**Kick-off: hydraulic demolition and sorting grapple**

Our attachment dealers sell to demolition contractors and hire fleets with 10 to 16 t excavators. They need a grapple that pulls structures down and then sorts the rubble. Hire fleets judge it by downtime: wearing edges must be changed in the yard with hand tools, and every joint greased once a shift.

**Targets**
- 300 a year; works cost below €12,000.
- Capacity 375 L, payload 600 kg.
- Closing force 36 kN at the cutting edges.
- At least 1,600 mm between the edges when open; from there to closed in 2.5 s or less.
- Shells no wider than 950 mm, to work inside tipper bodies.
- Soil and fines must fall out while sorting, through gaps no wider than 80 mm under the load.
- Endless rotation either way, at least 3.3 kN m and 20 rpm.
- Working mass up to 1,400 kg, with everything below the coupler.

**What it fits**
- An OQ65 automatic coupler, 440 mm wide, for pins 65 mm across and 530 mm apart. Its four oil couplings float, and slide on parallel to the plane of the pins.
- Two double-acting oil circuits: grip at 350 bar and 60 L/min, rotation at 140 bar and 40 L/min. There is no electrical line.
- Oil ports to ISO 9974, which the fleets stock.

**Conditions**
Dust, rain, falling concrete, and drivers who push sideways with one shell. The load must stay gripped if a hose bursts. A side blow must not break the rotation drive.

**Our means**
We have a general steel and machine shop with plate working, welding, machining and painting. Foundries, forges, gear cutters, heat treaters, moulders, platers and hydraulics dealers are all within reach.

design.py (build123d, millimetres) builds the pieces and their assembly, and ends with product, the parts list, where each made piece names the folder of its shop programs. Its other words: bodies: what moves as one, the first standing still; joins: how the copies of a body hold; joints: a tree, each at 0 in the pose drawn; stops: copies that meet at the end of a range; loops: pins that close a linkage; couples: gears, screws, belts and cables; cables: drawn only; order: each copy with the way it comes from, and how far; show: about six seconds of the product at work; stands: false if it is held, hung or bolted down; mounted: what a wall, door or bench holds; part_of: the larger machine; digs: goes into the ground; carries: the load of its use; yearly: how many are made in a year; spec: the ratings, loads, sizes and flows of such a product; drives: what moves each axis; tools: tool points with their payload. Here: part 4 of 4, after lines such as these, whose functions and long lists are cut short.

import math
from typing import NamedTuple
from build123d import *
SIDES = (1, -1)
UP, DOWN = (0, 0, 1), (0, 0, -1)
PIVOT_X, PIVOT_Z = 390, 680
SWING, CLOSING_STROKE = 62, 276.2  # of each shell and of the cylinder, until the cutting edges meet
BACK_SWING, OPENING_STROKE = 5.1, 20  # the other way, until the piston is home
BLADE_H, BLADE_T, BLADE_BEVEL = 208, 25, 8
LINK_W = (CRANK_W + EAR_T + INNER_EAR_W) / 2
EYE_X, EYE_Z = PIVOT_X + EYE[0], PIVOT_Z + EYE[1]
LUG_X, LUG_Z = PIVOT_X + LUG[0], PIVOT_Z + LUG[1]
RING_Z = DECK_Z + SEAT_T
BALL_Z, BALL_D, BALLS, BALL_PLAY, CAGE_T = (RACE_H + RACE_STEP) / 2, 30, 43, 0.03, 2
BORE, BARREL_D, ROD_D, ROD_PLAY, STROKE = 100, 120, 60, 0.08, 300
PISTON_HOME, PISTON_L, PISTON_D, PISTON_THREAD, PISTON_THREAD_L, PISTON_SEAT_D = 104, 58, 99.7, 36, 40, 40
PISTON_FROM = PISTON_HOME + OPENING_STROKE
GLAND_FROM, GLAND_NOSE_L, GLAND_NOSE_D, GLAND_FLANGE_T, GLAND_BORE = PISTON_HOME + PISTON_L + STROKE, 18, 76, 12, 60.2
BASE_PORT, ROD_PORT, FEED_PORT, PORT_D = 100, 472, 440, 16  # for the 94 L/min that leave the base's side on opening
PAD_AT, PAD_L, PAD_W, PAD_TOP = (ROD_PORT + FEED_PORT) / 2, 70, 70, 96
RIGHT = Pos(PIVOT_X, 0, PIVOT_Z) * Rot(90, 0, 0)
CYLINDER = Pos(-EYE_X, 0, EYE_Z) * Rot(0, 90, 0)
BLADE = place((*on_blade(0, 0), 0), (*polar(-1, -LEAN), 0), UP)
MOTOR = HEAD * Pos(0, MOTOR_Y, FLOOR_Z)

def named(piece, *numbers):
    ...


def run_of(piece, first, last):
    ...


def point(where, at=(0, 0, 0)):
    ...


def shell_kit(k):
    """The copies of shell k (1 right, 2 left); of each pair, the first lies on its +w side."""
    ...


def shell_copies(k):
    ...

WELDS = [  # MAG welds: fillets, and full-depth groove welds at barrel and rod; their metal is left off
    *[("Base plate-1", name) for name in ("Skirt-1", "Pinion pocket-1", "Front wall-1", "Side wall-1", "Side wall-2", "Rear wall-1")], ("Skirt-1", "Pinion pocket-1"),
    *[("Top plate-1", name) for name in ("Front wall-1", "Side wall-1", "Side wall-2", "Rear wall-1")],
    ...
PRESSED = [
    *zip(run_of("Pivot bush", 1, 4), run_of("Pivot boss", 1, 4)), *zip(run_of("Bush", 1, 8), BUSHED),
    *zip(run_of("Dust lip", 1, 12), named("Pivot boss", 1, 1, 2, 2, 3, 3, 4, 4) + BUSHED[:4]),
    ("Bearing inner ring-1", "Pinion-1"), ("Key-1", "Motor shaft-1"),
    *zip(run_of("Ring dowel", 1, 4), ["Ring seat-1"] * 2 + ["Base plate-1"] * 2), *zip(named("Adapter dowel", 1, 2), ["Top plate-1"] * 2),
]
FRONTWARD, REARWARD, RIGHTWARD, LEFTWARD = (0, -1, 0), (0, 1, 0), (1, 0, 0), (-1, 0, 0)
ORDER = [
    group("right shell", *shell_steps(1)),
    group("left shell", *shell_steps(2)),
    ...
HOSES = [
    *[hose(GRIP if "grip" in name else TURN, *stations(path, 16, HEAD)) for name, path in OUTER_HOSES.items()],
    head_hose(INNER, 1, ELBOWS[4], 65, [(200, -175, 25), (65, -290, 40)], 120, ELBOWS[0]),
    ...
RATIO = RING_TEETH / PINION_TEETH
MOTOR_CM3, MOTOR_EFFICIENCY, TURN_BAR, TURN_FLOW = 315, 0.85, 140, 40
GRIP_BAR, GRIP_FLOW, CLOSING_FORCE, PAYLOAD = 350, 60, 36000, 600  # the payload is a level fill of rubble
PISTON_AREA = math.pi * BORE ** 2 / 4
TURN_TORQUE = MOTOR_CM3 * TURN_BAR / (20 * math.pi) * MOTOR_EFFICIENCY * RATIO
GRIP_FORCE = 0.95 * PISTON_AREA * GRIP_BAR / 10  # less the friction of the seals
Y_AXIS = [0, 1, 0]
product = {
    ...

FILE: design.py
    "bodies": {
        "head": ["Base plate-1"],
        "pinion": ["Pinion-1", "Motor shaft-1", "Key-1", "Bearing inner ring-1"],
        "frame": ["Deck-1", "Ring seat-1", "Outer race-1", "Belly plate-1", "Swivel spindle-1", "Swivel cap-1", *named("Swivel screw", 5, 6), *named("Elbow", 3, 4),
                  *[name for piece in ("Face plate", "Deck rib", "End plate", "Flange", "Cover", "Gallery plug", "Ring dowel") for name in named(piece, 1, 2)],
                  *run_of("Eye plate", 1, 4), *run_of("Pivot boss", 1, 4), *run_of("Pivot bush", 1, 4), *run_of("Dust lip", 1, 8), *run_of("Cover bolt", 1, 18), *run_of("Outer race screw", 1, 18)],
        "right shell": [*shell_copies(1), "Rod pin-1", *named("Link pin", 1, 2), *named("Grease nipple", 11, 12), *[name for piece in ("Collar", "Keeper", "Keeper bolt") for name in named(piece, 5, 6, 7)]],
        "left shell": [*shell_copies(2), "Long pin-1", "Keeper-8", "Keeper bolt-8", "Collar-8"],
        "barrel": ["Barrel-1", "Cylinder base-1", "Cylinder eye-1", "Port boss-1", "Valve pad-1", "Pipe-1", "Holding valve-1", "Gland-1", "Gland lock screw-1", "Gland O-ring-1", "Rod band-1", "Rod seal-1", "Wiper-1",
                   "Grease nipple-7", *named("Bush", 1, 2), *named("Dust lip", 9, 10), *run_of("Valve screw", 1, 4), *named("Elbow", 7, 8), "Gland back-up ring-1"],
        "rod": ["Rod-1", "Cylinder eye-2", "Piston-1", "Piston lock screw-1", "Piston seal-1", "Piston O-ring-1", "Grease nipple-8", *named("Piston band", 1, 2), *named("Piston back-up ring", 1, 2), *named("Bush", 3, 4), *named("Dust lip", 11, 12)],
        "front link": ["Link-1", *named("Bush", 5, 6), "Grease nipple-9"],
        "rear link": ["Link-2", *named("Bush", 7, 8), "Grease nipple-10"],
    },
    "joins": [*[[a, b, "weld"] for a, b in WELDS], *[[a, b, "press"] for a, b in PRESSED], ["Data plate-1", "Plate holder-1", "glue"], ["Edge trim-1", "Coupling guard-1", "clamp"],
              ["Bearing outer ring-1", "Pocket cover-1", "glue"],  # retaining compound of medium strength
              # The guards lie loose on their hoses, with their end turns round the ferrules; a hose is no piece to join to
              *[[f"{hand} {guard}-1", f"{line} hose end-{k + far}", "tie"] for k, hand in ((1, "Right"), (2, "Left")) for guard, line in (("coil guard", "Grip"), ("hose wrap", "Turn")) for far in (0, 2)]],
    "joints": [
        {"name": "rotation", "type": "hinge", "on": "head", "moves": "frame", "at": [0, 0, RING_Z + BALL_Z], "axis": list(UP)},
        {"name": "motor", "type": "hinge", "on": "head", "moves": "pinion", "at": point(MOTOR), "axis": list(UP)},
        {"name": "right pivot", "type": "hinge", "on": "frame", "moves": "right shell", "at": [PIVOT_X, 0, PIVOT_Z], "axis": Y_AXIS, "range": [-BACK_SWING, SWING]},
        {"name": "left pivot", "type": "hinge", "on": "frame", "moves": "left shell", "at": [-PIVOT_X, 0, PIVOT_Z], "axis": [0, -1, 0]},
        {"name": "base eye", "type": "hinge", "on": "left shell", "moves": "barrel", "at": [-EYE_X, 0, EYE_Z], "axis": Y_AXIS},
        {"name": "grip", "type": "slide", "on": "barrel", "moves": "rod", "at": point(CYLINDER, (0, 0, GLAND_FROM)), "axis": list(RIGHTWARD), "range": [-OPENING_STROKE, CLOSING_STROKE]},
        *[{"name": f"{name} pin", "type": "hinge", "on": "right shell", "moves": name, "at": [LUG_X, -s * LINK_W, LUG_Z], "axis": Y_AXIS} for s, name in zip(SIDES, ("front link", "rear link"))],
    ],
    "loops": [{"between": ["rod", "right shell"], "at": [EYE_X, 0, EYE_Z], "axis": Y_AXIS},
              *[{"between": [name, "left shell"], "at": [-EYE_X, -s * LINK_W, EYE_Z], "axis": Y_AXIS} for s, name in zip(SIDES, ("front link", "rear link"))]],
    "couples": [{"follows": "motor", "drive": "rotation", "ratio": -RATIO, "between": ["Pinion-1", "Outer race-1"]}],
    "stops": [{"joint": "grip", "at": -OPENING_STROKE, "between": ["Piston-1", "Cylinder base-1"]}, {"joint": "grip", "at": CLOSING_STROKE, "between": ["Blade-1", "Blade-2"]}],
    "drives": [
        {"joint": "rotation", "by": ["Motor case-1", "Motor shaft-1"], "rated": round(TURN_TORQUE), "peak": round(TURN_TORQUE), "speed": round(TURN_FLOW * 6000 / MOTOR_CM3 / RATIO)},
        # Force and speed are those of closing; on the rod's side it opens with 0.64 of the force, 1.6 times as fast
        {"joint": "grip", "by": ["Barrel-1", "Piston-1"], "rated": round(GRIP_FORCE), "peak": round(GRIP_FORCE), "speed": round(GRIP_FLOW * 1e6 / 60 / PISTON_AREA)},
    ],
    "tools": [{"on": "Blade-1", "at": point(RIGHT * BLADE, (0, 0, BLADE_T / 2)), "payload_kg": PAYLOAD}],
    "carries": [{"on": named("Lip", 1, 2), "newtons": 10 * PAYLOAD}],
    "cables": HOSES,
    "order": ORDER,
    "show": [{"move": {"grip": CLOSING_STROKE}, "seconds": 2.2}, {"move": {"rotation": 180}, "seconds": 1.6}, {"move": {"grip": -OPENING_STROKE}, "seconds": 1.5},
             {"move": {"rotation": 360, "grip": 0}, "seconds": 1.6}],
    # At work it hangs from the excavator's coupler; uncoupled, it parks open on its blades
    "stands": False, "mounted": ["Coupler pin-1", "Coupler pin-2"], "part_of": "excavator",
    "digs": [name for k in (1, 2) for key in ("blade", "lip") for name in [shell_kit(k)[key]]] + run_of("Side plate", 1, 4),
    "spec": {
        "grams": 1317000,
        "size": [1800, None, None],
        "work": [{"drive": "grip", "by": "fluid", "out": "right pivot", "travel": BACK_SWING + SWING, "newtons": 2 * CLOSING_FORCE * PIVOT_Z, "rated": round(GRIP_FORCE)}],
        "loads": [{"in": "Barrel-1", "bar": GRIP_BAR}, {"in": "Swivel housing-1", "bar": GRIP_BAR}, {"joint": "rotation", "newton_metres": round(TURN_TORQUE)},
                  *[{"on": f"Blade-{k}", "newtons": CLOSING_FORCE, "way": [s, 0, 0]} for k, s in zip((1, 2), SIDES)]],
        "flows": [{"of": "oil", "bar": GRIP_BAR, "bore": 14, "in": point(CYLINDER, (PAD_TOP - 4, 0, FEED_PORT)), "out": point(CYLINDER, (BORE / 2 - 6, 0, BASE_PORT))},
                  {"of": "oil", "bar": GRIP_BAR, "bore": 14, "in": point(CYLINDER, (PAD_TOP - 4, 0, ROD_PORT)), "out": point(CYLINDER, (BORE / 2 - 8, 0, PISTON_FROM + PISTON_L + 40))}],
    },
}
